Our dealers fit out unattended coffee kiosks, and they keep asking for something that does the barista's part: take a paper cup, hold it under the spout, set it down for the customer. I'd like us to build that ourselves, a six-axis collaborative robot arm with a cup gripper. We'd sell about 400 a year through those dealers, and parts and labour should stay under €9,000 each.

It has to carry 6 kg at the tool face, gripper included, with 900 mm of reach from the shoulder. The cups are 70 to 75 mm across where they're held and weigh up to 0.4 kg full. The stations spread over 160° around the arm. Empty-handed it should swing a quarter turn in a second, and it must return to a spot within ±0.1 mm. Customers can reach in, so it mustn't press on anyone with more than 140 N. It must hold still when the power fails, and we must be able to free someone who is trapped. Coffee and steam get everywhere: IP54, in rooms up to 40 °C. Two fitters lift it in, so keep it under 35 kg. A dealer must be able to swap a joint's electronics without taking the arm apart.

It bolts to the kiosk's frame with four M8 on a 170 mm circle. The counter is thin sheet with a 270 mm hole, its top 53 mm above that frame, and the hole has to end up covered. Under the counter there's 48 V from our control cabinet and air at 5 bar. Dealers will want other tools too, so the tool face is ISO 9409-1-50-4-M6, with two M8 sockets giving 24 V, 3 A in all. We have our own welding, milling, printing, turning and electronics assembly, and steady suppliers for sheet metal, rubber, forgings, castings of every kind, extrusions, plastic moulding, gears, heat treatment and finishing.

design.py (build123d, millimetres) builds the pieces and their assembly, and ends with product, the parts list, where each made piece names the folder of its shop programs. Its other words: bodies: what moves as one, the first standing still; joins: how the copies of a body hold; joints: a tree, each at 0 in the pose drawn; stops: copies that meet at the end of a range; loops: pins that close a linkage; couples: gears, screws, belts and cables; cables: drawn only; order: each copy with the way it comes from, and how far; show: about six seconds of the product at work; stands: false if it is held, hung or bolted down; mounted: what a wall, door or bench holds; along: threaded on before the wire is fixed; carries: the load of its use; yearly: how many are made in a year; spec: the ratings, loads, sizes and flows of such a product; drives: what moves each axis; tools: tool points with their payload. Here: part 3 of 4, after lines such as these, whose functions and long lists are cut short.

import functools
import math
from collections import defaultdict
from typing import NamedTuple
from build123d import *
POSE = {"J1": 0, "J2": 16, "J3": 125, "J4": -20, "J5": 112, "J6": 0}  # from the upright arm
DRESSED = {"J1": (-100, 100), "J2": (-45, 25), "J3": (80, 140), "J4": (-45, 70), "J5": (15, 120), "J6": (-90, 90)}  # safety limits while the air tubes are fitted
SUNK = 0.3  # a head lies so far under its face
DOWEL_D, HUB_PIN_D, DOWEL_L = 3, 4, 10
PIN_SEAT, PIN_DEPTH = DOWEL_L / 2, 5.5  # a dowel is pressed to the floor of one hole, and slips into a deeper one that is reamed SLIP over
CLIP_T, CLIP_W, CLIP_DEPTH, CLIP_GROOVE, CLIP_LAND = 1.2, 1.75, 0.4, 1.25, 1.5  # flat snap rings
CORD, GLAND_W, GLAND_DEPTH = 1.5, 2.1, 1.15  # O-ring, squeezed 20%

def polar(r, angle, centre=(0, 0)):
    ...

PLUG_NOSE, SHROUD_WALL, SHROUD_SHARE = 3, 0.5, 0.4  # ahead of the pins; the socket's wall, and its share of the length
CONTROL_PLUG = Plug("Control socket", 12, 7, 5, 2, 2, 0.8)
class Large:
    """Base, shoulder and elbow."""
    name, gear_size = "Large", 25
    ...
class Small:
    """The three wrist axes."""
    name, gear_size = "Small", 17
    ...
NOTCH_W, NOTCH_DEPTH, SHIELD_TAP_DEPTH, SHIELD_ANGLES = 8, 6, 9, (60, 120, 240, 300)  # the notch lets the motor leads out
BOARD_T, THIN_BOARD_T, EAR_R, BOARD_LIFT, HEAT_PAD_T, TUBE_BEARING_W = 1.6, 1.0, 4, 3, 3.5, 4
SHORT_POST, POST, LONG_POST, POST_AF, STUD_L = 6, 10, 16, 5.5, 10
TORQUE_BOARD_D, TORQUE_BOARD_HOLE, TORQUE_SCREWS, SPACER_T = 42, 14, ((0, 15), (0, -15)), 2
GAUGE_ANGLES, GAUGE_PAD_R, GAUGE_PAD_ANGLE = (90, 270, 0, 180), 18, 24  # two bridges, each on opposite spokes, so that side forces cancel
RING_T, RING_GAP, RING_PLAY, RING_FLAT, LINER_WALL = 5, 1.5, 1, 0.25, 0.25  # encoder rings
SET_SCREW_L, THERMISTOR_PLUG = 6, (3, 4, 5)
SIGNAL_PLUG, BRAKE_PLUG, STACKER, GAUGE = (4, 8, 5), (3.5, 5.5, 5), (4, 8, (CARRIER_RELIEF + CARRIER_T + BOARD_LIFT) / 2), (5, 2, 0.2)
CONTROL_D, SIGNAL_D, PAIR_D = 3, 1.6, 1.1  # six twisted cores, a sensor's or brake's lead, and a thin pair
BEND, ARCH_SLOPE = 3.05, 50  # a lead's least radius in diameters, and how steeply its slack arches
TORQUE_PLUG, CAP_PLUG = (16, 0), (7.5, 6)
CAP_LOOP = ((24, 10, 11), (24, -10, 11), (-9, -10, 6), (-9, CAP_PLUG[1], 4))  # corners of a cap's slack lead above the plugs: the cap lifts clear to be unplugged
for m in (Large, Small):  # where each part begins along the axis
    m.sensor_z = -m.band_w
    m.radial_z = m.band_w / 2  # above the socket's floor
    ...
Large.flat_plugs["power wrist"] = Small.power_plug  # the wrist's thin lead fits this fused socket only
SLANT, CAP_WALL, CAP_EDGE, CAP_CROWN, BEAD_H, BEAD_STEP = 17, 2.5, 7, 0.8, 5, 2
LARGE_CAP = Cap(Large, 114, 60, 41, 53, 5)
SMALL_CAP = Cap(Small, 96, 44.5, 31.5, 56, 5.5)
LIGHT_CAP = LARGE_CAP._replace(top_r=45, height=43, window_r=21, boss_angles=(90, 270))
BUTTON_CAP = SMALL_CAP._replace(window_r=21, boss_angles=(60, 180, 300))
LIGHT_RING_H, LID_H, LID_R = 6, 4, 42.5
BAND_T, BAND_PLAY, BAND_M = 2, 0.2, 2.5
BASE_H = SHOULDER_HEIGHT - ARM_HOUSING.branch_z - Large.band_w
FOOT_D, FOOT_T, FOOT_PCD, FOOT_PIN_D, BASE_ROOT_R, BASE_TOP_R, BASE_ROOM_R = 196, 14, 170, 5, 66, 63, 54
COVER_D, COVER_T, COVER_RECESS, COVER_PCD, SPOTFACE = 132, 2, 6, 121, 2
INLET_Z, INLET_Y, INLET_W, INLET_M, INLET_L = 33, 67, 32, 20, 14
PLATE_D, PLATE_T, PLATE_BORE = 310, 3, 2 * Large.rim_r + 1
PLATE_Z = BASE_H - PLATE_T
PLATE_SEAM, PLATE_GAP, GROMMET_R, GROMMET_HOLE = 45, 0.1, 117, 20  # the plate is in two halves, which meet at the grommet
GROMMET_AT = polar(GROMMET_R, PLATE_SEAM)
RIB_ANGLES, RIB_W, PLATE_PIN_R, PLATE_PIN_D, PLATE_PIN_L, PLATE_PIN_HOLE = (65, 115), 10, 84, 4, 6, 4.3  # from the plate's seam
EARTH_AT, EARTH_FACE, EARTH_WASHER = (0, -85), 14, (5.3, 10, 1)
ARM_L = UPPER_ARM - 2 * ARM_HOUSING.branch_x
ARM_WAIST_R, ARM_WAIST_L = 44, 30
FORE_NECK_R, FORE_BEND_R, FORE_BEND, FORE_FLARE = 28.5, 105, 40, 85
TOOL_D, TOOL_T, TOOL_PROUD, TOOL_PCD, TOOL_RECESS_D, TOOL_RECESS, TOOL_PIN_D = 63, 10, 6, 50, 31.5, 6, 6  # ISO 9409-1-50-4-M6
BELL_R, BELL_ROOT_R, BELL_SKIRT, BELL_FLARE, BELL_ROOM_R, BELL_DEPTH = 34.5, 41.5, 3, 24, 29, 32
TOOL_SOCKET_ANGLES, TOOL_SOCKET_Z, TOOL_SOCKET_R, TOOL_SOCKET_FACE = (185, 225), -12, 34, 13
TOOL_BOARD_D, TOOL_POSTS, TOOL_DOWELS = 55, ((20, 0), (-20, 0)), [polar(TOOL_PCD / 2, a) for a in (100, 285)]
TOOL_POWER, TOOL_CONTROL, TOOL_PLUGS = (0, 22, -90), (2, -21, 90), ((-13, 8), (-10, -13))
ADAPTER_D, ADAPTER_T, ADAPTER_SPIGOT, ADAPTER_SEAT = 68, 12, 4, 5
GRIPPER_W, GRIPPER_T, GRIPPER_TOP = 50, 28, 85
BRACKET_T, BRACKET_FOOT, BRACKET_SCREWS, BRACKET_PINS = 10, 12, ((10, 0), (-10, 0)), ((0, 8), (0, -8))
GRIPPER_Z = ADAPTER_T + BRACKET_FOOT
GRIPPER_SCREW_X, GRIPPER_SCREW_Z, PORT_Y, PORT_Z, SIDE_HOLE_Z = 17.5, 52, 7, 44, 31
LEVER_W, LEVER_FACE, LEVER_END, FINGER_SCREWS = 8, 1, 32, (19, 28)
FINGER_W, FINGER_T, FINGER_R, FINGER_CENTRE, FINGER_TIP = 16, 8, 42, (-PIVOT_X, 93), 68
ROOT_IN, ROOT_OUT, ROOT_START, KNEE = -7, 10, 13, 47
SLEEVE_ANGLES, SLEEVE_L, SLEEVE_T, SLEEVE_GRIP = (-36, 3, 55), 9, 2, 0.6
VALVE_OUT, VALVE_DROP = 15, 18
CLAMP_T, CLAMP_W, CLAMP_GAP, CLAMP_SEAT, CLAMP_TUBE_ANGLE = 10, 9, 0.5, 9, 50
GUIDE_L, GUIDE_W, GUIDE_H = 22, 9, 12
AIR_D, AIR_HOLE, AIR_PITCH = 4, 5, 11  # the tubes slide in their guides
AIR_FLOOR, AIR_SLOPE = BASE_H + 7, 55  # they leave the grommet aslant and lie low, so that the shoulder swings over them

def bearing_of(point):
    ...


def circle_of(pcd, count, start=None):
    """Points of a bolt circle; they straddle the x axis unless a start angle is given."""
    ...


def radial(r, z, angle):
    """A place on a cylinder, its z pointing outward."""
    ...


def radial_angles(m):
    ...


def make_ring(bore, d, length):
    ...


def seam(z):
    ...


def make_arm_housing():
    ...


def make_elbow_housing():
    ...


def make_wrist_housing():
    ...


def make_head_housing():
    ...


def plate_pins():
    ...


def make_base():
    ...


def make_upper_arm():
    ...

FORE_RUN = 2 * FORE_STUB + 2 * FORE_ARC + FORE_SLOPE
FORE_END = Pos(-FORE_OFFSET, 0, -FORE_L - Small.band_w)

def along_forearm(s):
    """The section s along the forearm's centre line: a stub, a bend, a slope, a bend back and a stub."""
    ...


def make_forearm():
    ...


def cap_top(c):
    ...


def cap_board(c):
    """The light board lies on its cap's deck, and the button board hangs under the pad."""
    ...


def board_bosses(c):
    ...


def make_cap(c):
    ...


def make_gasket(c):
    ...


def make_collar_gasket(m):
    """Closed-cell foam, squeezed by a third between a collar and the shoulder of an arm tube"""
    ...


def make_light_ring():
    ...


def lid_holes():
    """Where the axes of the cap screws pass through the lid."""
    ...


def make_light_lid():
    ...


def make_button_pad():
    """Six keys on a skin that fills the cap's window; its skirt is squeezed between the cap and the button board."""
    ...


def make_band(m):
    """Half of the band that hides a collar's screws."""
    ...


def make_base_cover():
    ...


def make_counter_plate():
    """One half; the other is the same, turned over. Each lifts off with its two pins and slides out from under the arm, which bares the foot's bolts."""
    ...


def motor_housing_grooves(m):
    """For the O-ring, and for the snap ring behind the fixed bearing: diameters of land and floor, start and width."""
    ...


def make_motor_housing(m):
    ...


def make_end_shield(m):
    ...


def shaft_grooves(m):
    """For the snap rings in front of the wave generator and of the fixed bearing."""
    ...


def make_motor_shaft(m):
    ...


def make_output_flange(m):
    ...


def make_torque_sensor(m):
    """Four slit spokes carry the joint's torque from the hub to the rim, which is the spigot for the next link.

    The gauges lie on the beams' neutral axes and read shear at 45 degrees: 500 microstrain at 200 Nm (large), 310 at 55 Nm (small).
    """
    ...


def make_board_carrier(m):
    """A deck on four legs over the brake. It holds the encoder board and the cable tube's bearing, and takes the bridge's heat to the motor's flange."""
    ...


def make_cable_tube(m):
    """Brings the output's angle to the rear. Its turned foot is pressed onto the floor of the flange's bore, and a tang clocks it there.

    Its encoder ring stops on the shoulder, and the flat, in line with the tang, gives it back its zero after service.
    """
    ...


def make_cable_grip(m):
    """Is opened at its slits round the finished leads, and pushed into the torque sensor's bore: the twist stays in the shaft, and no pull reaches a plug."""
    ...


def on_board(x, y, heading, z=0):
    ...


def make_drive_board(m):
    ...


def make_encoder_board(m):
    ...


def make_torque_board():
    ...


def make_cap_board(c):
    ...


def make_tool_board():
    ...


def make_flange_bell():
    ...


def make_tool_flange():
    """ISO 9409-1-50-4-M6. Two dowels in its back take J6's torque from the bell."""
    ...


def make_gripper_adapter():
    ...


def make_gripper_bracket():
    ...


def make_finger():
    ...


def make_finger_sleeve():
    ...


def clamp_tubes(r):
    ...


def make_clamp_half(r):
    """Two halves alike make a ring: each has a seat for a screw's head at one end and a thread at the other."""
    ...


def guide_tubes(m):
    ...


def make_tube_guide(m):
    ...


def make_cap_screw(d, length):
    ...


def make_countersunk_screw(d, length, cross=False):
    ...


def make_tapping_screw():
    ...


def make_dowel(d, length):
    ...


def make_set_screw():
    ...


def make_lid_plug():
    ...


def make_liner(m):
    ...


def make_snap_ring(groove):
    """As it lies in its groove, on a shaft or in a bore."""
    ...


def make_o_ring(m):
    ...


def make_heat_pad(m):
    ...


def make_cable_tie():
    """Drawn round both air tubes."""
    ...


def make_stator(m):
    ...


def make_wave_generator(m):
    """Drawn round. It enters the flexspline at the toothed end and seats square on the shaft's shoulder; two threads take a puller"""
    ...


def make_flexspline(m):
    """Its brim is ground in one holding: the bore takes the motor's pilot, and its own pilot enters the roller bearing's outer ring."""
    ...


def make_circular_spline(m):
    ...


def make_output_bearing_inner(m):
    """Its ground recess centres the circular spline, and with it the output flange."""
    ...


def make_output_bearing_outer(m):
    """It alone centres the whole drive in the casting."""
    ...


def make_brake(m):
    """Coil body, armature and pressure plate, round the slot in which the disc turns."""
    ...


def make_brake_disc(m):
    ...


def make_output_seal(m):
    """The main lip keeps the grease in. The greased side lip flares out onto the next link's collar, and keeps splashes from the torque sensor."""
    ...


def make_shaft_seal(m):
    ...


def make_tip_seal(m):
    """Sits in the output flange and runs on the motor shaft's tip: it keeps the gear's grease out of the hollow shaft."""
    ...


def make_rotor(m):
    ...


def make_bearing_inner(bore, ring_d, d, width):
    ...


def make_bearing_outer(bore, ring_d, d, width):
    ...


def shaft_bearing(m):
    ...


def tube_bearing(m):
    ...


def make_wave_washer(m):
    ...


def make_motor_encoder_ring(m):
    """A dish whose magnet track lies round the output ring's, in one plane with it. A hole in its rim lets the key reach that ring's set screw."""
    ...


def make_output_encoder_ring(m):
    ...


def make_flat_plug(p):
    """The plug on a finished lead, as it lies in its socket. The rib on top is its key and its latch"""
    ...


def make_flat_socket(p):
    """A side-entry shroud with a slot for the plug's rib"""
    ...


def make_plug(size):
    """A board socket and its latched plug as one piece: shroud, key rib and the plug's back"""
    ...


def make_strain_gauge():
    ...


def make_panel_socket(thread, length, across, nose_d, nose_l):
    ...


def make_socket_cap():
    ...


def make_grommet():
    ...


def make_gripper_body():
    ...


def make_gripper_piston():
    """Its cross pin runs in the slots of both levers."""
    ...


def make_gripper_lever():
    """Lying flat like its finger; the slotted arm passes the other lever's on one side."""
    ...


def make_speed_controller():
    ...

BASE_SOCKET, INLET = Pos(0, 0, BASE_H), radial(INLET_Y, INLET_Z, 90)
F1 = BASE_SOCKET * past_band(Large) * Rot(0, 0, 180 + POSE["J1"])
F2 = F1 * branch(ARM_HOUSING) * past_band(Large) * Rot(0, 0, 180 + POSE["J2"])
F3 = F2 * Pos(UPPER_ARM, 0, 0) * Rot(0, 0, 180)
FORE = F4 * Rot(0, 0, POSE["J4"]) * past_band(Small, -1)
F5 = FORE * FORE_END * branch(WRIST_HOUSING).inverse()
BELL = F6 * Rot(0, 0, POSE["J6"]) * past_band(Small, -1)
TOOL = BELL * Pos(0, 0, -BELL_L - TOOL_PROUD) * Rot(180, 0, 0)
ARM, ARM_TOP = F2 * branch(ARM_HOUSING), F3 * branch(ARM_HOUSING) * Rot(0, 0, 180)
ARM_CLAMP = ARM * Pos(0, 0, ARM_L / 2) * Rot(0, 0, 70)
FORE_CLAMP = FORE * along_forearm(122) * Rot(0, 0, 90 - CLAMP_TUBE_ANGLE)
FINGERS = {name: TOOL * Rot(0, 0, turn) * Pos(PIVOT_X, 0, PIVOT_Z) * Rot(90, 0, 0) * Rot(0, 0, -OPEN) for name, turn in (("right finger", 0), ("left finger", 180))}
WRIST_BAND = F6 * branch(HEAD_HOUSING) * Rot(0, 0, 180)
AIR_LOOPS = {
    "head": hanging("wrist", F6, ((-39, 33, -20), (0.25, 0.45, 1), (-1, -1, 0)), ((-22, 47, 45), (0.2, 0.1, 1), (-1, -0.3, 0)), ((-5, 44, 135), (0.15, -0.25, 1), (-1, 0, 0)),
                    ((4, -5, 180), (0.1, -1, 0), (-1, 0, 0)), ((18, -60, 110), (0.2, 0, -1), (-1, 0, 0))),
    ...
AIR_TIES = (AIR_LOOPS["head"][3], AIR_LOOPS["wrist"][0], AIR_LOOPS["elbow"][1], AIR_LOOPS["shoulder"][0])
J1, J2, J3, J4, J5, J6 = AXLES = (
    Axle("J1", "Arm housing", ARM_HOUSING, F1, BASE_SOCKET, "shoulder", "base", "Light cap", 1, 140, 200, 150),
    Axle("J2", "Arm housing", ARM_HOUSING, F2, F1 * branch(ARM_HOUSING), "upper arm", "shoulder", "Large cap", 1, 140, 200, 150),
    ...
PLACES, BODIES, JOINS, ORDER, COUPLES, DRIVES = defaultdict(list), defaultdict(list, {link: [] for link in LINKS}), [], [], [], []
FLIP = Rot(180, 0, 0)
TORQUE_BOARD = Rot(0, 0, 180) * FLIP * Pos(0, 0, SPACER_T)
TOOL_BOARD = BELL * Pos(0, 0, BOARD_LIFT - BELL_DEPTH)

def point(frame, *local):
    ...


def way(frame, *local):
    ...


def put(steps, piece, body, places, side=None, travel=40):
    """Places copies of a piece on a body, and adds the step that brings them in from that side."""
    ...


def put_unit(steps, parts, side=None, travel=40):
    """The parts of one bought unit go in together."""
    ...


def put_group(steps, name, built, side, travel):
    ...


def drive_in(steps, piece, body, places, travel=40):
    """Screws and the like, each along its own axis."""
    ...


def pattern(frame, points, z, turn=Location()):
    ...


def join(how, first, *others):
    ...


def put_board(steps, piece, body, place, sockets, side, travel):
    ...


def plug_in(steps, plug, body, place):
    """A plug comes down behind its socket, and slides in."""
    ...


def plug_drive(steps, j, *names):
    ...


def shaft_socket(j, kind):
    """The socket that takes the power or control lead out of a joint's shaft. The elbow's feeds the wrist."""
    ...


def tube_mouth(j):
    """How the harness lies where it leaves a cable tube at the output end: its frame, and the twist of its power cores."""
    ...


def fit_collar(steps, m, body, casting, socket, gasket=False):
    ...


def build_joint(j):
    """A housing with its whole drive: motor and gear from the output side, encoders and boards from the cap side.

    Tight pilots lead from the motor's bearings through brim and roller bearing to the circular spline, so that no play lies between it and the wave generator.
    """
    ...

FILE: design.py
def close_collar(m, socket, body, colour, guide=False):
    """Radial screws into the spigot, then the two halves of the band; the first half's screw may hold a tube guide too."""
    drive_in(ORDER, f"Countersunk screw M{m.radial_m}x{m.radial_l}", body, [socket * radial(m.rim_r - BAND_T - SUNK, m.radial_z, a) for a in radial_angles(m)], 20)
    for half, guided in ((socket, guide), (socket * Rot(0, 0, 180), False)):
        put(ORDER, f"{m.name} {colour} band", body, half, way(half, 0, 1, 0), 70)
        if guided:
            put(ORDER, f"{m.name} tube guide", body, half * Pos(0, 0, m.radial_z), way(half, 0, 1, 0))
        seat = m.rim_r + (GUIDE_H - BAND_M) * guided
        drive_in(ORDER, "Screw M2.5x16" if guided else "Countersunk screw M2.5x6", body, [half * radial(seat, m.radial_z, 90)], 25)


def close_cap(j):
    c = {"Light cap": LIGHT_CAP, "Button cap": BUTTON_CAP}.get(j.cap, j.housing.cap)
    place, rear = j.frame * Pos(0, 0, j.housing.seam_z), way(j.frame, 0, 0, 1)
    top, inward, steps = place * cap_top(c), way(j.frame, 0, 0, -1), []
    plug_drive(ORDER, j, "power branch", "control branch")
    put(ORDER, f"{c.drive.name} cap gasket", j.link, place * seam(0), rear, 70)
    cap = put(steps if c.window_r else ORDER, j.cap, j.link, place, None if c.window_r else rear, 70)
    if c.window_r:
        board = place * cap_board(c)
        socket = [("Signal socket", board * Pos(*CAP_PLUG, 0) * FLIP)]
        if c is BUTTON_CAP:
            put(steps, "Button pad", j.link, top, inward, 80)
            put_board(steps, "Button board", j.link, board, socket, inward, 80)
            drive_in(steps, "Tapping screw", j.link, pattern(board, board_bosses(c), 0, FLIP), 60)
        else:
            put_board(steps, "Light board", j.link, board, socket, way(top, 0, 0, 1), 30)
            drive_in(steps, "Tapping screw", j.link, pattern(board, board_bosses(c), THIN_BOARD_T))
        put_group(ORDER, f"{j.name} cap", steps, rear, 70)
    drive_in(ORDER, "Screw M3x6", j.link, pattern(place, c.drive.pillars, c.drive.boss_z - c.seam_z + CAP_WALL), 60)
    if c is LIGHT_CAP:
        ring = put(ORDER, "Light ring", j.link, top, way(top, 0, 0, 1))
        lid = put(ORDER, "Light lid", j.link, top * Pos(0, 0, LIGHT_RING_H), way(top, 0, 0, 1))
        join("glue", ring, cap, lid)
        join("press", lid, *drive_in(ORDER, "Lid plug", j.link, pattern(top, lid_holes(), LIGHT_RING_H + LID_H)))


def build_base():
    base, earth = put(ORDER, "Base", "base", Location()), Pos(*EARTH_AT, FOOT_T - SPOTFACE)
    drive_in(ORDER, "Base inlet", "base", [INLET])
    drive_in(ORDER, "Earth washer", "base", [earth])
    drive_in(ORDER, "Screw M5x12", "base", [earth * Pos(0, 0, EARTH_WASHER[2])])
    fit_collar(ORDER, Large, "base", base, BASE_SOCKET)


def close_base():
    """Once the contact insert on J1's leads has been clicked into the inlet from inside."""
    put(ORDER, "Base cover", "base", Pos(0, 0, COVER_RECESS - COVER_T), [0, 0, -1])
    drive_in(ORDER, "Screw M3x8", "base", pattern(Location(), circle_of(COVER_PCD, 4), COVER_RECESS - COVER_T, FLIP))


def lay_counter_plate():
    """Last of all, when the foot is bolted down."""
    halves, pins = [], plate_pins()
    for k, place in enumerate((Pos(0, 0, PLATE_Z) * Rot(0, 0, PLATE_SEAM), Pos(0, 0, BASE_H) * Rot(0, 0, PLATE_SEAM) * FLIP)):
        steps = []
        halves.append(put(steps, "Counter plate", "base", place))
        join("weld", halves[k], *drive_in(steps, "Plate pin", "base", pattern(Location(), pins[2 * k:2 * k + 2], PLATE_Z, FLIP)))
        path = [[0, 0, PLATE_PIN_L + 1], [round(PLATE_D / 2 * v, 3) for v in way(place, 0, 1, 0)]]
        ORDER.extend([{"group": f"{halves[k]} with pins", "steps": steps}, {"put": [f"@{halves[k]} with pins"], "path": path}])
    join("rests", "Base-1", *halves)
    join("snap", halves[0], put(ORDER, "Grommet", "base", Pos(*GROMMET_AT, PLATE_Z), [0, 0, 1]))


def build_forearm():
    steps = []
    fit_collar(steps, Small, "forearm", put(steps, "Forearm", "forearm", FORE), FORE)
    return steps


def build_flange():
    steps, out, back = [], way(TOOL, 0, 0, 1), way(BELL, 0, 0, 1)
    bell = put(steps, "Flange bell", "flange", BELL)
    fit_collar(steps, Small, "flange", bell, BELL)
    join("press", bell, *put(steps, "Hub pin", "flange", pattern(TOOL, TOOL_DOWELS, -TOOL_T - PIN_SEAT), out))
    put(steps, "Tool flange", "flange", TOOL, out)
    drive_in(steps, "Screw M4x14", "flange", pattern(TOOL, circle_of(TOOL_PCD, 4, -22.5), -4 - SUNK))
    drive_in(steps, "Metal spacer", "flange", pattern(BELL, TOOL_POSTS, -BELL_DEPTH), 50)
    sockets = [(Small.power_plug.piece, TOOL_POWER), (CONTROL_PLUG.piece, TOOL_CONTROL), *[("Signal socket", (*at, 0)) for at in TOOL_PLUGS]]
    put_board(steps, "Tool board", "flange", TOOL_BOARD, [(piece, TOOL_BOARD * on_board(*at, BOARD_T)) for piece, at in sockets], back, 50)
    drive_in(steps, "Screw M3x12", "flange", pattern(TOOL_BOARD, TOOL_POSTS, BOARD_T), 50)
    for plug, at in ((Small.power_plug, TOOL_POWER), (CONTROL_PLUG, TOOL_CONTROL)):
        plug_in(steps, plug, "flange", TOOL_BOARD * on_board(*at, BOARD_T))
    for seat in (BELL * radial(TOOL_SOCKET_R, TOOL_SOCKET_Z, a) for a in TOOL_SOCKET_ANGLES):
        drive_in(steps, "Tool socket", "flange", [seat])
        drive_in(steps, "Socket cap", "flange", [seat * Pos(0, 0, 4)])
    return steps


def build_gripper():
    out, unit = way(TOOL, 0, 0, 1), []
    join("press", "Tool flange-1", put(ORDER, "Dowel 6x12", "flange", TOOL * Pos(TOOL_PCD / 2, 0, -TOOL_RECESS), out))
    adapter = put(ORDER, "Gripper adapter", "flange", TOOL, out)
    drive_in(ORDER, "Screw M6x12", "flange", pattern(TOOL, circle_of(TOOL_PCD, 4), ADAPTER_SEAT))
    join("press", adapter, *put(ORDER, "Dowel 3x10", "flange", pattern(TOOL, BRACKET_PINS, ADAPTER_T - PIN_SEAT), out))
    put(ORDER, "Gripper bracket", "flange", TOOL, out)
    drive_in(ORDER, "Screw M5x16", "flange", pattern(TOOL, BRACKET_SCREWS, GRIPPER_Z - 5 - SUNK))
    body, piston, *_ = put_unit(unit, [("Gripper body", "flange", TOOL), ("Gripper piston", "piston", TOOL), *[("Gripper lever", n, f) for n, f in FINGERS.items()]])
    drive_in(unit, "Speed controller", "flange", [TOOL * Pos(-GRIPPER_W / 2, y, PORT_Z) * Rot(0, -90, 0) for y in (PORT_Y, -PORT_Y)])
    put_group(ORDER, "air gripper", unit, out, 80)
    drive_in(ORDER, "Countersunk screw M5x20", "flange",
             [TOOL * Pos(x, -GRIPPER_T / 2 - BRACKET_T, GRIPPER_SCREW_Z) * Rot(90, 0, 0) for x in (GRIPPER_SCREW_X, -GRIPPER_SCREW_X)])
    for name, f in FINGERS.items():
        finger = put(ORDER, "Finger", name, f, way(f, 1, 0, 0))
        drive_in(ORDER, "Screw M3x12", name, [f * Pos(ROOT_OUT - 3 - SUNK, y, 0) * Rot(0, 90, 0) for y in FINGER_SCREWS], 15)
        sleeves = put([], "Finger sleeve", name, [f * Pos(*FINGER_CENTRE, 0) * Rot(0, 0, a) * Pos(FINGER_R, 0, 0) * Rot(90, 0, 0) for a in SLEEVE_ANGLES])
        ORDER.append({"put": sleeves, "along": finger})
        join("press", finger, *sleeves)  # stretched on
    DRIVES.append({"joint": "grip", "by": [body, piston], "rated": 130, "peak": 155, "speed": 50})  # the rod side of a 20 mm bore, at 5 and 6 bar


build_base()
put_group(ORDER, "J1", build_joint(J1), way(F1, 0, 0, 1), 60)
close_collar(Large, J1.socket, "base", "silver")
close_base()
put_group(ORDER, "J2", build_joint(J2), way(F2, 0, 0, 1), 120)
close_collar(Large, J2.socket, "shoulder", "silver")
put(ORDER, "Upper arm", "upper arm", ARM, way(ARM, 0, 0, 1), 60)
close_collar(Large, ARM, "upper arm", "white", guide=True)
put_group(ORDER, "J3", build_joint(J3), way(ARM, 0, 0, 1), 60)
close_collar(Large, ARM_TOP, "upper arm", "white", guide=True)
put_group(ORDER, "J4", build_joint(J4), way(F3, 0, 0, -1), 60)
close_collar(Large, J3.socket, "elbow", "silver", guide=True)
put_group(ORDER, "forearm tube", build_forearm(), way(FORE, 0, 0, -1), 60)
close_collar(Small, FORE, "forearm", "white", guide=True)
put_group(ORDER, "J5", build_joint(J5), way(FORE, 0, 0, -1), 60)
close_collar(Small, FORE * FORE_END, "forearm", "white", guide=True)
put_group(ORDER, "J6", build_joint(J6), way(F5, 0, 0, -1), 60)
close_collar(Small, WRIST_BAND, "wrist", "silver", guide=True)
put_group(ORDER, "flange unit", build_flange(), way(TOOL, 0, 0, 1), 60)
close_collar(Small, BELL, "flange", "white")
for axle in AXLES:
    close_cap(axle)
build_gripper()
for clamp, tube, link, frame in (("Arm clamp half", "Upper arm-1", "upper arm", ARM_CLAMP), ("Forearm clamp half", "Forearm-1", "forearm", FORE_CLAMP)):
    halves, screw_r = (frame, frame * Rot(0, 0, 180)), (ARM_WAIST_R if link == "upper arm" else FORE_NECK_R) + CLAMP_T / 2
    join("clamp", tube, *[put(ORDER, clamp, link, half, way(half, 0, 1, 0), 60) for half in halves])
    drive_in(ORDER, "Screw M3x16", link, [half * Pos(-screw_r, CLAMP_SEAT, 0) * Rot(-90, 0, 0) for half in halves])
lay_counter_plate()
ORDER += [{"put": [put([], "Cable tie", link, place)], "in_place": "tied"} for link, place in AIR_TIES]


# ================================================================ cables and air tubes
class Core(NamedTuple):
    plug: str
    pin: int  # from the middle of the plug
    finish: str


CORES = (Core("power", 1, "red plastic"), Core("power", 0, "#9acd32 plastic"), Core("power", -1, "black plastic"), Core("control", 0, "#7a4a9a plastic"))


def station(body, frame, at, heading):
    return [body, point(frame, *at), way(frame, *heading)]


def cable(d, finish, *routes):
    return {"d": d, "finish": finish, "through": [stop for route in routes for stop in route]}


def corners(body, frame, *points):
    return [(body, (frame * Pos(*at)).position) for at in points]


def lead(d, finish, *routes):
    """A wire that runs straight from corner to corner, and round each with its least radius."""
    route, stops = [corner for part in routes for corner in part], []
    ways = [(b - a).normalized() for (_, a), (_, b) in zip(route, route[1:])]
    for (body, at), before, after in zip(route, ways[:1] + ways, ways + ways[-1:]):
        reach = BEND * d * math.tan(math.radians(before.get_angle(after)) / 2)
        for stop, heading in ((at - before * reach, before), (at + after * reach, after)):
            if not stops or (stop - Vector(stops[-1][1])).length > 0.3:
                stops.append(station(body, Location(), stop, heading))
    return cable(d, finish, stops)


def gauge_of(m, core):
    return CONTROL_D if core.plug == "control" else m.core_d


def lane(m, core, twist):
    """Where a core lies in the section of a cable tube: the three power cores in a row, which twists about the earth core."""
    return (-m.lane, m.lane) if core.plug == "control" else polar(-core.pin * (m.core_d + 0.2), twist, (0, -m.lane))


def plug_back(plug, pin):
    return plug.long - PLUG_NOSE, pin * plug.pitch, plug.high / 2


def along_tube(j, lane_at):
    """From the output end to the drive board."""
    m, steps = j.housing.cap.drive, 6
    turn, start = bearing_of(way(j.frame.inverse() * tube_mouth(j)[0], 1, 0, 0)), m.sensor_z + 8
    return [corners(j.other if left > 0.5 else j.link, j.frame * Rot(0, 0, turn * left), (*lane_at(left), m.ring_z + (start - m.ring_z) * left))[0]
            for left in (1 - k / steps for k in range(steps + 1))]


def through_shaft(j, core):
    """Along the cable tube, and over an arch into the drive board's socket; the arch gives the length that a full turn takes up."""
    m, name = j.housing.cap.drive, shaft_socket(j, core.plug)
    socket, (x, y, z), r = on_board(*m.plugs[name], m.board_z + BOARD_T), plug_back(m.flat_plugs[name], core.pin), BEND * gauge_of(m, core)
    across, aside, _ = point(socket.inverse(), *lane(m, core, 0), 0)
    slope = min(math.asin(min((across - x - r - 0.8) / (2 * r), 1)), math.radians(ARCH_SLOPE))
    reach, fall = r * math.tan(slope / 2) + 0.1, 2 * r * math.tan(slope / 2) + 0.4
    top, crest = z + fall * math.sin(slope), x + reach + fall * math.cos(slope)
    arch = (across, aside, top), (crest, y + (aside - y) * (crest - x - reach) / (across - x - reach), top), (x + reach, y, z), (x, y, z)
    return along_tube(j, lambda left: lane(m, core, left * tube_mouth(j)[1])) + corners(j.link, j.frame * socket, *arch)

def to_branch(j, core):
    """From the drive board's other socket down beside the motor, to the corner from which it leaves through the branch."""
    m, name = j.housing.cap.drive, f"{core.plug} branch"
    x, y, z = point(on_board(*m.plugs[name], m.board_z + BOARD_T), *plug_back(m.flat_plugs[name], core.pin))
    beside, (aside, over) = (m.motor_d + gauge_of(m, core)) / 2 + 0.8, lane(j.housing.branch, core, 180)
    aside -= (CONTROL_D + 2) * (core.plug == "control")
    return corners(j.link, j.frame, (x, y, z), (beside, y, z), (beside, aside, j.housing.branch_z + over))


def harness(core):
    """One core's seven lengths, from the inlet to the tool board."""
    control, mouth = core.plug == "control", lambda j: corners(j.other, tube_mouth(j)[0], (*lane(j.housing.cap.drive, core, 180), -SPACER_T - THIN_BOARD_T))
    (x, y), (tool_x, tool_y) = [point(Rot(0, 0, 180), *lane(m, core, 0), 0)[:2] for m in (Large, Small)]
    inlet = corners("base", Location(), (x, INLET_Y - INLET_L, INLET_Z + y), (x, y, INLET_Z + y))
    waist = corners("upper arm", ARM, (-8 if control else 12 + 8 * core.pin, 0, ARM_L / 2))
    forearm = [corners("forearm", FORE * along_forearm(FORE_RUN * share) * Rot(0, 0, 90), (*lane(Small, core, 180), 0))[0] for share in (0.08, 0.3, 0.7, 0.92)]
    back = point(on_board(*(TOOL_CONTROL if control else TOOL_POWER), BOARD_T), *plug_back(CONTROL_PLUG if control else Small.power_plug, core.pin))
    tool = corners("flange", TOOL_BOARD, back, (tool_x, tool_y, back[2]))
    lengths = ((Large, inlet, through_shaft(J1, core)), (Large, to_branch(J1, core), mouth(J2), through_shaft(J2, core)),
               (Large, to_branch(J2, core), waist, to_branch(J3, core)[::-1]), (Small, to_branch(J4, core), mouth(J3), through_shaft(J3, core)),
               (Small, to_branch(J5, core), forearm[::-1], mouth(J4), through_shaft(J4, core)), (Small, to_branch(J6, core), mouth(J5), through_shaft(J5, core)),
               (Small, tool, through_shaft(J6, core)))
    return [lead(gauge_of(m, core), core.finish, *routes) for m, *routes in lengths]


def joint_leads(j):
    """Motor, thermistor, brake, strain gauge and torque board leads of one joint."""
    m, here = j.housing.cap.drive, functools.partial(corners, j.link, j.frame)
    top, winding_z, brake_x = m.board_z + BOARD_T + SIGNAL_PLUG[2], m.shield_z - NOTCH_DEPTH + m.motor_lead_d / 2 + 0.4, m.lead_way / 2 - 2

    def over(at, plug, aside=0):
        end = point(on_board(*m.plugs[plug]), 0, aside, 0)[:2]
        return here((*at, top + BEND * SIGNAL_D), (*end, top + BEND * SIGNAL_D), (*end, top))

    phases, channels = [], []
    for pin, finish in ((1, "brown plastic"), (0, "black plastic"), (-1, "grey plastic")):
        x, back = -pin * (m.motor_lead_d + 0.1), point(on_board(*m.plugs["motor"], m.board_z + BOARD_T), *plug_back(m.power_plug, pin))
        phases.append(lead(m.motor_lead_d, finish, here((x, m.stator_d / 2 - 2.8, winding_z), (x, m.lead_y, winding_z), (back[0], m.lead_y, back[2]), back)))
    plug_z = THIN_BOARD_T + 0.7 * SIGNAL_PLUG[2]
    board, mouth = j.socket * TORQUE_BOARD, tube_mouth(j)[0]
    across = [point(board.inverse() * mouth, *at, 0)[1] for at in m.torque_lanes]
    for at, y, side in zip(m.torque_lanes, across, (1, -1)):
        start = TORQUE_PLUG[0] - 1.5, SIGNAL_D * (1 if y == max(across) else -1), plug_z
        channels.append(lead(SIGNAL_D, "grey plastic", corners(j.other, board, start), corners(j.other, mouth, (*at, -SPACER_T - plug_z)),
                             along_tube(j, lambda left: at), over(at, "torque", side * SIGNAL_D)))
    nested = (m.motor_lead_d + PAIR_D) / 2  # the thermistor's pair lies in the groove between two phases
    x, y, z = -(m.motor_lead_d + 0.1) / 2, m.lead_y - nested, winding_z + nested
    beam_x, beam_y = (m.sensor_hub_d + m.sensor_rim_d) / 4 - GAUGE[0] / 2, (m.slit_w + m.spoke_w) / 4
    gauge_lead = (beam_x + 0.5, beam_y, -0.5), (*polar(GAUGE_PAD_R, GAUGE_PAD_ANGLE), 0.3 - SPACER_T)
    return [
        *phases, *channels,
        lead(PAIR_D, "white plastic", here((x, m.stator_d / 2 - 4, z), (x, y, z)), over((x, y), "thermistor")),
        lead(SIGNAL_D, "blue plastic", here((brake_x, math.sqrt(m.brake_d ** 2 / 4 - brake_x ** 2), m.brake_z + 4), (brake_x, m.lead_y, m.brake_z + 4)), over((brake_x, m.lead_y), "brake")),
        *[cable(0.6, "yellow plastic", [station(j.other, j.socket * Rot(0, 0, a), end, (-1, 0, 0)) for end in gauge_lead]) for a in GAUGE_ANGLES],
    ]


def cap_leads(j, c):
    """A supply pair and a data pair, side by side in a service loop."""
    m, board = c.drive, j.frame * Pos(0, 0, c.seam_z) * cap_board(c)
    above = j.frame * Pos(0, 0, m.board_z + BOARD_T + SIGNAL_PLUG[2])
    start, end = above * Pos(*m.plugs["extra"][:2]), board * Pos(*CAP_PLUG, -SIGNAL_PLUG[2])
    return [lead(PAIR_D, "grey plastic", corners(j.link, start, (0, out, 0), (0, out, BEND * PAIR_D + 0.1)),
                 corners(j.link, above, *[(x + out * math.copysign(1, x), y + out * math.copysign(1, y), z) for x, y, z in CAP_LOOP]),
                 corners(j.link, end, (0, out, -4.4), (0, out, 0))) for out in (0.6, -0.6)]


def tool_leads():
    """A supply pair and a bundle of six signal wires to each tool socket."""
    top, bend = BOARD_T + SIGNAL_PLUG[2], BEND * SIGNAL_D
    return [lead(SIGNAL_D, "grey plastic", corners("flange", TOOL_BOARD * Pos(*plug) * Rot(0, 0, angle), (0, y, top), (0, y, top + 2 * bend)),
                 corners("flange", BELL * radial(TOOL_SOCKET_R, TOOL_SOCKET_Z, angle), (0, y, -11.8), (0, y, -9)))
            for plug, angle in zip(TOOL_PLUGS, TOOL_SOCKET_ANGLES) for y in (0.9, -0.9)]


def air_tube(k):
    """One of the two tubes, from the gripper back along the arm and down through the counter plate, with a loop at each joint."""
    side = 1 - 2 * k
    apart, bend, (x, y) = side * (AIR_D + 0.4) / 2, BEND * AIR_D, guide_tubes(Small)[1 - k]
    run_in = (AIR_FLOOR - PLATE_Z - PLATE_T / 2) / math.tan(math.radians(AIR_SLOPE / 2))

    def held(body, frame, hole, z, run, reaches=(-7, 7)):
        return [station(body, frame, (*hole, z + run * reach), (0, 0, run)) for reach in reaches]

    def loop(name):
        return [station(body, place, (apart, 0, 0), (0, 0, 1)) for body, place in AIR_LOOPS[name]]

    return cable(AIR_D, "white plastic",
                 [station("flange", TOOL, (-GRIPPER_W / 2 - VALVE_OUT, side * PORT_Y, PORT_Z - VALVE_DROP), (0, 0, -1))], loop("head"),
                 held("wrist", WRIST_BAND, (x, y), Small.radial_z, 1, (-7, 1)), [station("wrist", WRIST_BAND, (x, y + bend, Small.radial_z + 1 + bend), (0, 1, 0))], loop("wrist"),
                 held("forearm", FORE * FORE_END, guide_tubes(Small)[k], Small.radial_z, 1),
                 held("forearm", FORE_CLAMP, clamp_tubes(FORE_NECK_R)[k], 0, 1),
                 held("forearm", FORE, guide_tubes(Small)[k], Small.radial_z, 1), loop("forearm"),
                 held("elbow", J3.socket, guide_tubes(Large)[k], Large.radial_z, 1), loop("elbow"),
                 held("upper arm", ARM_TOP, guide_tubes(Large)[1 - k], Large.radial_z, 1),
                 held("upper arm", ARM_CLAMP, clamp_tubes(ARM_WAIST_R)[k], 0, -1),
                 held("upper arm", ARM, guide_tubes(Large)[k], Large.radial_z, -1), loop("shoulder"),
                 [station("base", Pos(*GROMMET_AT, AIR_FLOOR), (-apart, run_in, 0), (0, -1, 0))],
                 held("base", Pos(*GROMMET_AT, PLATE_Z + PLATE_T / 2) * Rot(90 + AIR_SLOPE, 0, 0), (-apart, 0), 0, 1, (0, 10)))


# Rails. The controller is a cabinet of its own. From the base inlet these lines run J1 > J2 > J3 > J4 > J5 > J6 > tool board, in and out of each drive board:
#   48 V and 0 V: 20 A, 40 A for a second, behind an electronic fuse; red and black FEP cores of 2.5 mm2 as far as J3.
#     There a 10 A fuse feeds the wrist's cores of 1 mm2 and their plugs (12 A). Each bridge has its own fuse (large 15 A, small 7 A), and so has the tool board (3 A).
#     A bridge trades volts for amperes, so the bus carries the motors' power and not their phase currents: 9 A for J2 at rated torque and full speed,
#     1 A when it only holds. The controller plans each move within these ratings. The rail stays on at a stop, and with it the braking resistor and the encoders.
#     Behind each bridge's fuse lie its capacitors (large 188 uF, small 44 uF, 80 V) and a 57 V clamp; at 55 V the bridge stops feeding back. The converters bear 100 V, the tool's 76 V.
#   Earth: green and yellow core of the same size, from the inlet's shell and the foot's earth screw to a plated pillar hole of each board, and so to each casting.
#   Torque-off A and B (48 V, 0.3 A and 5 mA), brake rail (48 V, 1.1 A), their return and the CAN FD pair: the violet bundle.
#   3.3 V, 0.3 A (logic, encoders, torque board, lights, buttons): made on each board from the 48 V, or in a joint from the brake rail if the bus is dead.
#   24 V, 3 A: made from the 48 V on the tool board. Each tool socket is cut off above 1.5 A and has a resettable fuse, and its outputs are proof against shorts.
# In each joint, all from its drive board:
#   motor (large 12 A, 18 A peak, 1.5 mm2; small 4 A, 8 A peak, 0.5 mm2): six-transistor bridge, cooled through a pad by the board carrier; brown, black and grey cores;
#   thermistors in the winding (white pair) and beside the bridge: analogue inputs; the joint stops and brakes at 120 C and 100 C;
#   brake (48 V coil): fuse from the brake rail, two low-side switches with read-back, blue pair;
#   motor and output encoders: a serial bus each, stacking connector. The count of whole turns is kept in the board's FRAM and in the controller; they must agree at start;
#   two strain gauge bridges: yellow leads to the torque board, and for each a fused grey lead through the shaft.
#     The joint's processor reads one bridge and the motor encoder, a monitor the other bridge and the output encoder. If they disagree, each can stop the pulses and close the brake.
#   Light board (J1) and button board (J6): the spare socket, grey leads. Tool sockets: tool board, grey leads.
# The stop button is on the pendant. Its safety relay opens torque-off A (the gate drivers' only supply), torque-off B (their enable) and the brake rail.
# No motor can feed these lines, so the bridges go dead and the brakes close whatever the firmware does.
# To free a trapped person, the cabinet's release key, or a battery at the inlet, feeds the brake rail alone. That shorts all windings and keeps the logic alive.
# A joint is then let go from the pendant or, with no processor or fieldbus, by the button on its board, with the cap off; under full load it sinks at 10 degrees a second.
# Each length of harness comes finished and tested, and unplugs at its boards. Its cores lie loose, so that they twist, and a grip anchors them at each collar.
# The plugs pass a shaft one after the other: power, control, then the torque leads. In J3's grip the wrist's thin cores wear sleeves.
# The gripper's valve belongs to the kiosk, under the counter: two 4 mm tubes at 5 bar. Their loops have slack for the DRESSED limits,
# which the safety controller holds in jogging and hand guiding too; the bare arm has its whole TRAVEL.
CABLES = [
    *[length for core in CORES for length in harness(core)],
    *[wire for axle in AXLES for wire in joint_leads(axle)],
    *cap_leads(J1, LIGHT_CAP), *cap_leads(J6, BUTTON_CAP), *tool_leads(), air_tube(0), air_tube(1),
]


# ================================================================ what each piece is
def made(folder, material, finish):
    return {"folder": folder.lower().replace(" ", "_"), "material": material, "finish": finish}


def bought(name, material, finish, grams, *threads):
    return {"bought": name, "material": material, "finish": finish, "grams": grams, **({"threads": list(threads)} if threads else {})}


def thread(male, d, pitch, start, end):
    return {"male": male, "d": d, "pitch": pitch, "from": list(start), "to": list(end)}


CAST, BAR, SHELL, STEEL = "aluminium A356", "aluminium 6061-T6", "PC-ABS", "alloy steel 42CrMo4"  # the foundry delivers its castings in the T6 temper
PIECES = {name: made(name, material, finish) for material, finish, names in (
    (CAST, "white paint", ("Base", "Arm housing", "Upper arm", "Elbow housing", "Forearm", "Wrist housing", "Head housing")),
    (SHELL, "white plastic", ("Large cap", "Small cap", "Light cap", "Button cap", "Light lid")),
    ("PC", "#b4b8b4 plastic", ("Light ring",)),
    ("silicone", "#e9e2d2 rubber", ("Button pad", "Finger sleeve")),
    (BAR, "aluminium", ("Flange bell", "Gripper adapter", "Gripper bracket", "Finger", "Arm clamp half", "Forearm clamp half", "Base cover")),
    ("stainless steel 304", "stainless steel", ("Counter plate", "Tool flange")),
    ("FR4", "green plastic", ("Torque board", "Light board", "Button board", "Tool board")),
) for name in names}
for m in (Large, Small):
    gear = f"strain wave reducer, high-torque hat type, size {m.gear_size}, 100:1, {m.gear_rating}"
    roller = f"crossed roller bearing {m.cup_d + 3} x {m.gear_d} x {m.race_t} with bolt holes and centring recesses"
    taps = [thread(False, m.gear_m, {3: 0.5, 4: 0.7}[m.gear_m], (*p, m.race_z), (*p, m.race_z + 3 * m.gear_m)) for p in circle_of(m.out_pcd, m.out_n)]
    PIECES |= {f"{m.name} {name}": made(f"{m.name} {name}", material, finish) for name, material, finish in (
        ("motor housing", BAR, "aluminium"), ("end shield", BAR, "aluminium"), ("motor shaft", STEEL, "steel"), ("output flange", STEEL, "steel"),
        ("torque sensor", "aluminium 7075-T6", "aluminium"), ("cable tube", "stainless steel 304", "stainless steel"), ("board carrier", BAR, "aluminium"),
        ("drive board", "FR4", "green plastic"), ("encoder board", "FR4", "green plastic"), ("cap gasket", "foam", "#dcdcda rubber"),
        ("collar gasket", "foam", "#dcdcda rubber"), ("cable grip", "silicone", "black rubber"), ("tube guide", BAR, "aluminium"))}
    PIECES |= {f"{m.name} {name}": piece for name, piece in {
        "silver band": made(f"{m.name} band", SHELL, "#a9abad paint"),
        "white band": made(f"{m.name} band", SHELL, "white paint"),
        "stator": bought(m.motor, "electrical steel M270-35A", "copper", m.grams["stator"]),
        "rotor": bought(m.motor, "steel", "blackened steel", m.grams["rotor"]),
        **{name: bought(gear, "steel", "steel", m.grams[name]) for name in ("wave generator", "flexspline", "circular spline")},
        "output bearing inner": bought(roller, "bearing steel 100Cr6", "steel", m.grams["output bearing inner"], *taps),
        "output bearing outer": bought(roller, "bearing steel 100Cr6", "blackened steel", m.grams["output bearing outer"]),
        "brake": bought(m.brake, "steel", "zinc steel", m.grams["brake"]),
        "brake disc": bought(m.brake, "steel", "blackened steel", m.grams["brake disc"]),
        **{f"{kind} encoder ring": bought(f"two-track magnet ring {d} on hub, bore {bore}", "aluminium", "dark grey plastic", m.grams[kind],
                                          thread(False, 3, 0.5, (hub / 2, 0, RING_T / 2), (bore / 2 - RING_FLAT, 0, RING_T / 2)))
           for kind, bore, hub, d in (("motor", m.ring_seat, m.ring_seat + 2 * SET_SCREW_L, m.motor_ring_d), ("output", m.tube_seat, m.ring_d, m.ring_d))},
        **{f"{kind} snap ring": bought(f"snap ring for a {d} mm {seat}, {CLIP_T} thick", "spring steel", "blackened steel", round(d / 20, 1)) | {"flexible": True}
           for kind, d, seat in (("cam", m.cam_seat, "shaft"), ("shaft", m.bearing_bore, "shaft"), ("bore", m.bearing_d, "bore"))},
        "O-ring": {"bought": f"ORING {m.ledge_d - 2 * CORD:g}x{CORD}"},
        "heat pad": bought(f"thermal gap pad {m.heat_pad[0]} x {m.heat_pad[1]} x {HEAT_PAD_T}, 6 W/mK, insulating, self-adhesive", "silicone", "#8fa3b8 rubber", round(math.prod(m.heat_pad) / 95, 1)),
        "cable liner": bought(f"polyamide cable sleeve bush for a {m.tube_d - 2 * m.tube_wall:g} bore", "PA12", "white plastic", round(m.tube_d * m.tube_end / 1400, 1)),
        "output seal": bought(f"radial lip seal {m.flange_d} x {m.seal_d} x {m.seal_w} NBR, with axial side lip", "rubber NBR", "black rubber", m.grams["seal"]),
        "shaft seal": bought(f"radial lip seal {m.bearing_bore} x {m.lip_d} x {m.lip_w} NBR", "rubber NBR", "black rubber", 2),
        "wave washer": bought(f"bearing preload wave washer for a {m.bearing_d} bore, free height 2.5", "spring steel", "blackened steel", 1),
        "tip seal": bought(f"radial lip seal {m.tip_d} x {m.tip_seal_d} x {m.tip_seal_w} NBR", "rubber NBR", "black rubber", 1.5),
    }.items()}
for ring in ("inner", "outer"):
    PIECES[f"Bearing {Large.bearing} {ring}"] = {"bought": f"BEARING {Large.bearing}"}
    for number, (bore, _, d, width) in ((Small.bearing, shaft_bearing(Small)), *[(m.tube_bearing, tube_bearing(m)) for m in (Large, Small)]):
        PIECES[f"Bearing {number} {ring}"] = bought(f"sealed ball bearing {number}, {bore} x {d} x {width}", "bearing steel 100Cr6", "steel", round(d * bore / 170, 1))
for start, standard in (("Screw ", "ISO4762"), ("Countersunk screw ", "ISO10642"), ("Set screw ", "ISO4026"), ("Dowel ", "ISO2338")):
    PIECES |= {name: {"bought": f"{standard} {name.split()[-1]}"} for name in PLACES if name.startswith(start)}
for name in ("Countersunk screw M2.5x6", "Screw M2.5x16"):
    PIECES[name]["finish"] = "stainless steel"
for length in (SHORT_POST, POST, LONG_POST):
    PIECES[f"Standoff {length}"] = bought(f"male-female hexagon spacer M3, {length} long, stud {STUD_L}", "brass", "brass", round(0.19 * length + 0.4, 1),
                                          thread(True, 3, 0.5, (0, 0, 0), (0, 0, -STUD_L)), thread(False, 3, 0.5, (0, 0, length), (0, 0, max(1, length - 7))))
GRIPPER = "angular gripper with double-acting air cylinder, 20 mm bore, 6 bar"
PIECES |= {
    "Board spacer": bought("nylon spacer 2.2 x 5 x 2", "PA6", "white plastic", 0.04),
    "Hub pin": bought("hardened dowel pin ISO 8734, 4 m6 x 10", "bearing steel 100Cr6", "steel", 1),
    "Lid plug": bought("ribbed blanking plug for a 5.2 mm hole", "silicone", "white rubber", 0.1),
    "Countersunk screw M5x20": bought("cross-recessed countersunk screw M5 x 20, A2", "stainless steel", "stainless steel", 3, thread(True, 5, 0.8, (0, 0, -3.1), (0, 0, -20))),
    "Tapping screw": {"bought": "TAPPING 2.2x6.5"},
    "Metal spacer": bought(f"brass spacer 3.2 x 6 x {BOARD_LIFT}", "brass", "nickel", 0.5),
    "Plate pin": bought(f"stud-welding pin {PLATE_PIN_D} x {PLATE_PIN_L}", "stainless steel 304", "stainless steel", 0.6),
    "Cable tie": bought("cable tie 2.5 x 100, cut short", "PA6", "white plastic", 0.2) | {"flexible": True},
    "Earth washer": bought("serrated contact washer M5", "stainless steel", "stainless steel", 0.4),
    "Strain gauge": bought("encapsulated foil strain gauge, shear pair at 45 degrees, 350 ohm", "polyimide", "orange plastic", 0.01),
    **{f"{name} {half}": bought(f"keyed {ways} side-entry board connector with latching plug, {rating}", "PA6", finish, round(share * pair_grams, 2))
       for name, ways, rating, finish, pair_grams in (("Power", "3-way", "60 V 30 A, 60 A peak", "yellow plastic", 3.5), ("Small power", "3-way", "60 V 12 A", "yellow plastic", 1),
                                                      ("Control", "6-way 2 mm", "100 V 3 A", "#e8e0c8 plastic", 0.6)) for half, share in (("socket", 0.2), ("plug", 0.8))},
    "Thermistor socket": bought("keyed 2-way 1.27 mm board connector with plug, 60 V 1 A", "PA6", "#e8e0c8 plastic", 0.1),
    "Brake socket": bought("keyed 2-way 2 mm board connector with plug, 100 V 2 A", "PA6", "#e8e0c8 plastic", 0.2),
    "Signal socket": bought("keyed 10-way 1.27 mm board connector with plug, 60 V 2 A", "PA6", "#e8e0c8 plastic", 0.2),
    "Stacking connector": bought("10-way 1.27 mm board-to-board connector half, 50 V 1 A", "PA6", "black plastic", 0.2),
    "Base inlet": bought("keyed circular panel connector M20, 2 + earth + 6, 60 V 30 A, earthed shell, snap-in contact insert, IP67", "brass", "nickel", 70, thread(True, INLET_M, 1.5, (0, 0, 0), (0, 0, -INLET_L))),
    "Tool socket": bought("8-pin M8 panel connector, 30 V 1.5 A, IP67", "brass", "nickel", 6, thread(True, 8, 1, (0, 0, 0), (0, 0, -9)), thread(True, 8, 1, (0, 0, 4), (0, 0, 8))),
    "Socket cap": bought("screw cap for an M8 connector", "PA6", "black plastic", 0.5, thread(False, 8, 1, (0, 0, 0), (0, 0, 5))),
    "Grommet": bought("grommet for a 20 mm hole, EPDM", "rubber EPDM", "black rubber", 2),
    "Gripper body": bought(GRIPPER, "aluminium", "aluminium", 170,
                           *[thread(False, 5, 0.8, (x, -GRIPPER_T / 2, GRIPPER_SCREW_Z), (x, 12 - GRIPPER_T / 2, GRIPPER_SCREW_Z)) for x in (GRIPPER_SCREW_X, -GRIPPER_SCREW_X)],
                           *[thread(False, 5, 0.8, (-GRIPPER_W / 2, y, PORT_Z), (5 - GRIPPER_W / 2, y, PORT_Z)) for y in (PORT_Y, -PORT_Y)]),
    "Gripper piston": bought(GRIPPER, "stainless steel", "blackened steel", 20),
    "Gripper lever": bought(GRIPPER, "steel", "blackened steel", 28, *[thread(False, 3, 0.5, (LEVER_FACE, y, 0), (LEVER_FACE - 7.5, y, 0)) for y in FINGER_SCREWS]),
    "Speed controller": bought("elbow speed controller M5 with push-in fitting for 4 mm tube", "brass", "#d5d5d0 plastic", 8, thread(True, 5, 0.8, (0, 0, 0), (0, 0, -3.5))),
}


def hinge(name, on, moves, frame, hand=1, **more):
    return {"name": name, "type": "hinge", "on": on, "moves": moves, "at": point(frame, 0, 0, 0), "axis": way(frame, 0, 0, hand), **more}


def move_to(angles, seconds):
    assert all(low <= angle <= high for angle, (low, high) in zip(angles, DRESSED.values())), "beyond the air tubes' slack"
    return {"move": {name: angle - POSE[name] for name, angle in zip(POSE, angles)}, "seconds": seconds}


def copies(piece, shape):
    return [place * shape for place in PLACES[piece]]


if __name__ == "__main__":
    assembly = Compound(children=[
        *copies("Base", make_base()),  # Base
        *copies("Base cover", make_base_cover()),  # Base cover
        *copies("Counter plate", make_counter_plate()),  # Counter plate
        *copies("Grommet", make_grommet()),  # Grommet
        *copies("Arm housing", make_arm_housing()),  # Arm housing
        *copies("Upper arm", make_upper_arm()),  # Upper arm
        *copies("Elbow housing", make_elbow_housing()),  # Elbow housing
        *copies("Forearm", make_forearm()),  # Forearm
        *copies("Wrist housing", make_wrist_housing()),  # Wrist housing
        *copies("Head housing", make_head_housing()),  # Head housing
        *copies("Light ring", make_light_ring()),  # Light ring
        *copies("Light lid", make_light_lid()),  # Light lid
        *copies("Button pad", make_button_pad()),  # Button pad
        *copies("Flange bell", make_flange_bell()),  # Flange bell
        *copies("Tool flange", make_tool_flange()),  # Tool flange
        *copies("Tool board", make_tool_board()),  # Tool board
        *copies("Torque board", make_torque_board()),  # Torque board
        *copies("Strain gauge", make_strain_gauge()),  # Strain gauge
        *copies("Socket cap", make_socket_cap()),  # Socket cap
        *copies("Gripper adapter", make_gripper_adapter()),  # Gripper adapter
        *copies("Gripper bracket", make_gripper_bracket()),  # Gripper bracket
        *copies("Gripper body", make_gripper_body()),  # Gripper body
        *copies("Gripper piston", make_gripper_piston()),  # Gripper piston
        *copies("Gripper lever", make_gripper_lever()),  # Gripper lever
        *copies("Speed controller", make_speed_controller()),  # Speed controller
        *copies("Finger", make_finger()),  # Finger
        *copies("Finger sleeve", make_finger_sleeve()),  # Finger sleeve
        *copies("Tapping screw", make_tapping_screw()),  # Tapping screw
        *copies("Large cap", make_cap(LARGE_CAP)),  # Large cap
        *copies("Small cap", make_cap(SMALL_CAP)),  # Small cap
        *copies("Light cap", make_cap(LIGHT_CAP)),  # Light cap
        *copies("Button cap", make_cap(BUTTON_CAP)),  # Button cap
        *copies("Light board", make_cap_board(LIGHT_CAP)),  # Light board
        *copies("Button board", make_cap_board(BUTTON_CAP)),  # Button board
        *copies("Arm clamp half", make_clamp_half(ARM_WAIST_R)),  # Arm clamp half
        *copies("Forearm clamp half", make_clamp_half(FORE_NECK_R)),  # Forearm clamp half
        *copies("Base inlet", make_panel_socket(INLET_M, INLET_L, 25, 23, 22)),  # Base inlet
        *copies("Tool socket", make_panel_socket(8, 9, 10, 8, 8)),  # Tool socket
        *copies("Power socket", make_flat_socket(Large.power_plug)),  # Power socket
        *copies("Small power socket", make_flat_socket(Small.power_plug)),  # Small power socket
        *copies("Control socket", make_flat_socket(CONTROL_PLUG)),  # Control socket
        *copies("Power plug", make_flat_plug(Large.power_plug)),  # Power plug
        *copies("Small power plug", make_flat_plug(Small.power_plug)),  # Small power plug
        *copies("Control plug", make_flat_plug(CONTROL_PLUG)),  # Control plug
        *copies("Thermistor socket", make_plug(THERMISTOR_PLUG)),  # Thermistor socket
        *copies("Brake socket", make_plug(BRAKE_PLUG)),  # Brake socket
        *copies("Signal socket", make_plug(SIGNAL_PLUG)),  # Signal socket
        *copies("Stacking connector", make_plug(STACKER)),  # Stacking connector
        *copies("Large motor housing", make_motor_housing(Large)),  # Large motor housing
        *copies("Large end shield", make_end_shield(Large)),  # Large end shield
        *copies("Large motor shaft", make_motor_shaft(Large)),  # Large motor shaft
        *copies("Large stator", make_stator(Large)),  # Large stator
        *copies("Large rotor", make_rotor(Large)),  # Large rotor
        *copies("Large wave washer", make_wave_washer(Large)),  # Large wave washer
        *copies("Large shaft seal", make_shaft_seal(Large)),  # Large shaft seal
        *copies("Large wave generator", make_wave_generator(Large)),  # Large wave generator
        *copies("Large flexspline", make_flexspline(Large)),  # Large flexspline
        *copies("Large circular spline", make_circular_spline(Large)),  # Large circular spline
        *copies("Large output bearing inner", make_output_bearing_inner(Large)),  # Large output bearing inner
        *copies("Large output bearing outer", make_output_bearing_outer(Large)),  # Large output bearing outer
        *copies("Large output flange", make_output_flange(Large)),  # Large output flange
        *copies("Large output seal", make_output_seal(Large)),  # Large output seal
        *copies("Large torque sensor", make_torque_sensor(Large)),  # Large torque sensor
        *copies("Large cable tube", make_cable_tube(Large)),  # Large cable tube
        *copies("Large tip seal", make_tip_seal(Large)),  # Large tip seal
        *copies("Large O-ring", make_o_ring(Large)),  # Large O-ring
        *copies("Large heat pad", make_heat_pad(Large)),  # Large heat pad
        *copies("Large cam snap ring", make_snap_ring(shaft_grooves(Large)[0])),  # Large cam snap ring
        *copies("Large shaft snap ring", make_snap_ring(shaft_grooves(Large)[1])),  # Large shaft snap ring
        *copies("Large bore snap ring", make_snap_ring(motor_housing_grooves(Large)[1])),  # Large bore snap ring
        *copies("Bearing 6703 inner", make_bearing_inner(*tube_bearing(Large))),  # Bearing 6703 inner
        *copies("Bearing 6703 outer", make_bearing_outer(*tube_bearing(Large))),  # Bearing 6703 outer
        *copies("Large brake", make_brake(Large)),  # Large brake
        *copies("Large brake disc", make_brake_disc(Large)),  # Large brake disc
        *copies("Large board carrier", make_board_carrier(Large)),  # Large board carrier
        *copies("Large motor encoder ring", make_motor_encoder_ring(Large)),  # Large motor encoder ring
        *copies("Large output encoder ring", make_output_encoder_ring(Large)),  # Large output encoder ring
        *copies("Large encoder board", make_encoder_board(Large)),  # Large encoder board
        *copies("Large drive board", make_drive_board(Large)),  # Large drive board
        *copies("Large tube guide", make_tube_guide(Large)),  # Large tube guide
        *copies("Bearing 6805 inner", make_bearing_inner(*shaft_bearing(Large))),  # Bearing 6805 inner
        *copies("Bearing 6805 outer", make_bearing_outer(*shaft_bearing(Large))),  # Bearing 6805 outer
        *copies("Large silver band", make_band(Large)),  # Large silver band
        *copies("Large white band", make_band(Large)),  # Large white band
        *copies("Large cap gasket", make_gasket(LARGE_CAP)),  # Large cap gasket
        *copies("Small motor housing", make_motor_housing(Small)),  # Small motor housing
        *copies("Small end shield", make_end_shield(Small)),  # Small end shield
        *copies("Small motor shaft", make_motor_shaft(Small)),  # Small motor shaft
        *copies("Small stator", make_stator(Small)),  # Small stator
        *copies("Small rotor", make_rotor(Small)),  # Small rotor
        *copies("Small wave washer", make_wave_washer(Small)),  # Small wave washer
        *copies("Small shaft seal", make_shaft_seal(Small)),  # Small shaft seal
        *copies("Small wave generator", make_wave_generator(Small)),  # Small wave generator
        *copies("Small flexspline", make_flexspline(Small)),  # Small flexspline
        *copies("Small circular spline", make_circular_spline(Small)),  # Small circular spline
        *copies("Small output bearing inner", make_output_bearing_inner(Small)),  # Small output bearing inner
        *copies("Small output bearing outer", make_output_bearing_outer(Small)),  # Small output bearing outer
        *copies("Small output flange", make_output_flange(Small)),  # Small output flange
        *copies("Small output seal", make_output_seal(Small)),  # Small output seal
        *copies("Small torque sensor", make_torque_sensor(Small)),  # Small torque sensor
        *copies("Small cable tube", make_cable_tube(Small)),  # Small cable tube
        *copies("Small tip seal", make_tip_seal(Small)),  # Small tip seal
        *copies("Small O-ring", make_o_ring(Small)),  # Small O-ring
        *copies("Small heat pad", make_heat_pad(Small)),  # Small heat pad
        *copies("Small cam snap ring", make_snap_ring(shaft_grooves(Small)[0])),  # Small cam snap ring
        *copies("Small shaft snap ring", make_snap_ring(shaft_grooves(Small)[1])),  # Small shaft snap ring
        *copies("Small bore snap ring", make_snap_ring(motor_housing_grooves(Small)[1])),  # Small bore snap ring
        *copies("Bearing 6701 inner", make_bearing_inner(*tube_bearing(Small))),  # Bearing 6701 inner
        *copies("Bearing 6701 outer", make_bearing_outer(*tube_bearing(Small))),  # Bearing 6701 outer
        *copies("Small brake", make_brake(Small)),  # Small brake
        *copies("Small brake disc", make_brake_disc(Small)),  # Small brake disc
        *copies("Small board carrier", make_board_carrier(Small)),  # Small board carrier
        *copies("Small motor encoder ring", make_motor_encoder_ring(Small)),  # Small motor encoder ring
        *copies("Small output encoder ring", make_output_encoder_ring(Small)),  # Small output encoder ring
        *copies("Small encoder board", make_encoder_board(Small)),  # Small encoder board
        *copies("Small drive board", make_drive_board(Small)),  # Small drive board
        *copies("Small tube guide", make_tube_guide(Small)),  # Small tube guide
        *copies("Bearing 6704 inner", make_bearing_inner(*shaft_bearing(Small))),  # Bearing 6704 inner
        *copies("Bearing 6704 outer", make_bearing_outer(*shaft_bearing(Small))),  # Bearing 6704 outer
        *copies("Small silver band", make_band(Small)),  # Small silver band
        *copies("Small white band", make_band(Small)),  # Small white band
        *copies("Small cap gasket", make_gasket(SMALL_CAP)),  # Small cap gasket
        *copies("Large collar gasket", make_collar_gasket(Large)),  # Large collar gasket
        *copies("Small collar gasket", make_collar_gasket(Small)),  # Small collar gasket
        *copies("Large cable grip", make_cable_grip(Large)),  # Large cable grip
        *copies("Small cable grip", make_cable_grip(Small)),  # Small cable grip
        *copies("Large cable liner", make_liner(Large)),  # Large cable liner
        *copies("Small cable liner", make_liner(Small)),  # Small cable liner
        *copies("Lid plug", make_lid_plug()),  # Lid plug
        *copies("Hub pin", make_dowel(HUB_PIN_D, DOWEL_L)),  # Hub pin
        *copies("Set screw M3x6", make_set_screw()),  # Set screw M3x6
        *copies("Screw M2x8", make_cap_screw(2, 8)),  # Screw M2x8
        *copies("Screw M2.5x6", make_cap_screw(2.5, 6)),  # Screw M2.5x6
        *copies("Screw M2.5x16", make_cap_screw(2.5, 16)),  # Screw M2.5x16
        *copies("Screw M3x6", make_cap_screw(3, 6)),  # Screw M3x6
        *copies("Screw M3x8", make_cap_screw(3, 8)),  # Screw M3x8
        *copies("Screw M3x12", make_cap_screw(3, 12)),  # Screw M3x12
        *copies("Screw M3x14", make_cap_screw(3, 14)),  # Screw M3x14
        *copies("Screw M3x16", make_cap_screw(3, 16)),  # Screw M3x16
        *copies("Screw M3x20", make_cap_screw(3, 20)),  # Screw M3x20
        *copies("Screw M3x25", make_cap_screw(3, 25)),  # Screw M3x25
        *copies("Screw M3x30", make_cap_screw(3, 30)),  # Screw M3x30

        *copies("Screw M3x35", make_cap_screw(3, 35)),  # Screw M3x35
        *copies("Screw M3x40", make_cap_screw(3, 40)),  # Screw M3x40
        *copies("Screw M4x12", make_cap_screw(4, 12)),  # Screw M4x12
        *copies("Screw M4x14", make_cap_screw(4, 14)),  # Screw M4x14
        *copies("Screw M4x25", make_cap_screw(4, 25)),  # Screw M4x25
        *copies("Screw M4x40", make_cap_screw(4, 40)),  # Screw M4x40
        *copies("Screw M5x12", make_cap_screw(5, 12)),  # Screw M5x12
        *copies("Screw M5x16", make_cap_screw(5, 16)),  # Screw M5x16
        *copies("Screw M6x12", make_cap_screw(6, 12)),  # Screw M6x12
        *copies("Countersunk screw M2.5x6", make_countersunk_screw(2.5, 6)),  # Countersunk screw M2.5x6
        *copies("Countersunk screw M3x10", make_countersunk_screw(3, 10)),  # Countersunk screw M3x10
        *copies("Countersunk screw M4x12", make_countersunk_screw(4, 12)),  # Countersunk screw M4x12
        *copies("Countersunk screw M5x20", make_countersunk_screw(5, 20, cross=True)),  # Countersunk screw M5x20
        *copies("Dowel 3x10", make_dowel(DOWEL_D, DOWEL_L)),  # Dowel 3x10
        *copies("Dowel 6x12", make_dowel(TOOL_PIN_D, 12)),  # Dowel 6x12
        *copies("Board spacer", make_ring(2.2, 5, SPACER_T)),  # Board spacer
        *copies("Metal spacer", make_ring(3.2, 6, BOARD_LIFT)),  # Metal spacer
        *copies("Earth washer", make_ring(*EARTH_WASHER)),  # Earth washer
        *copies("Cable tie", make_cable_tie()),  # Cable tie
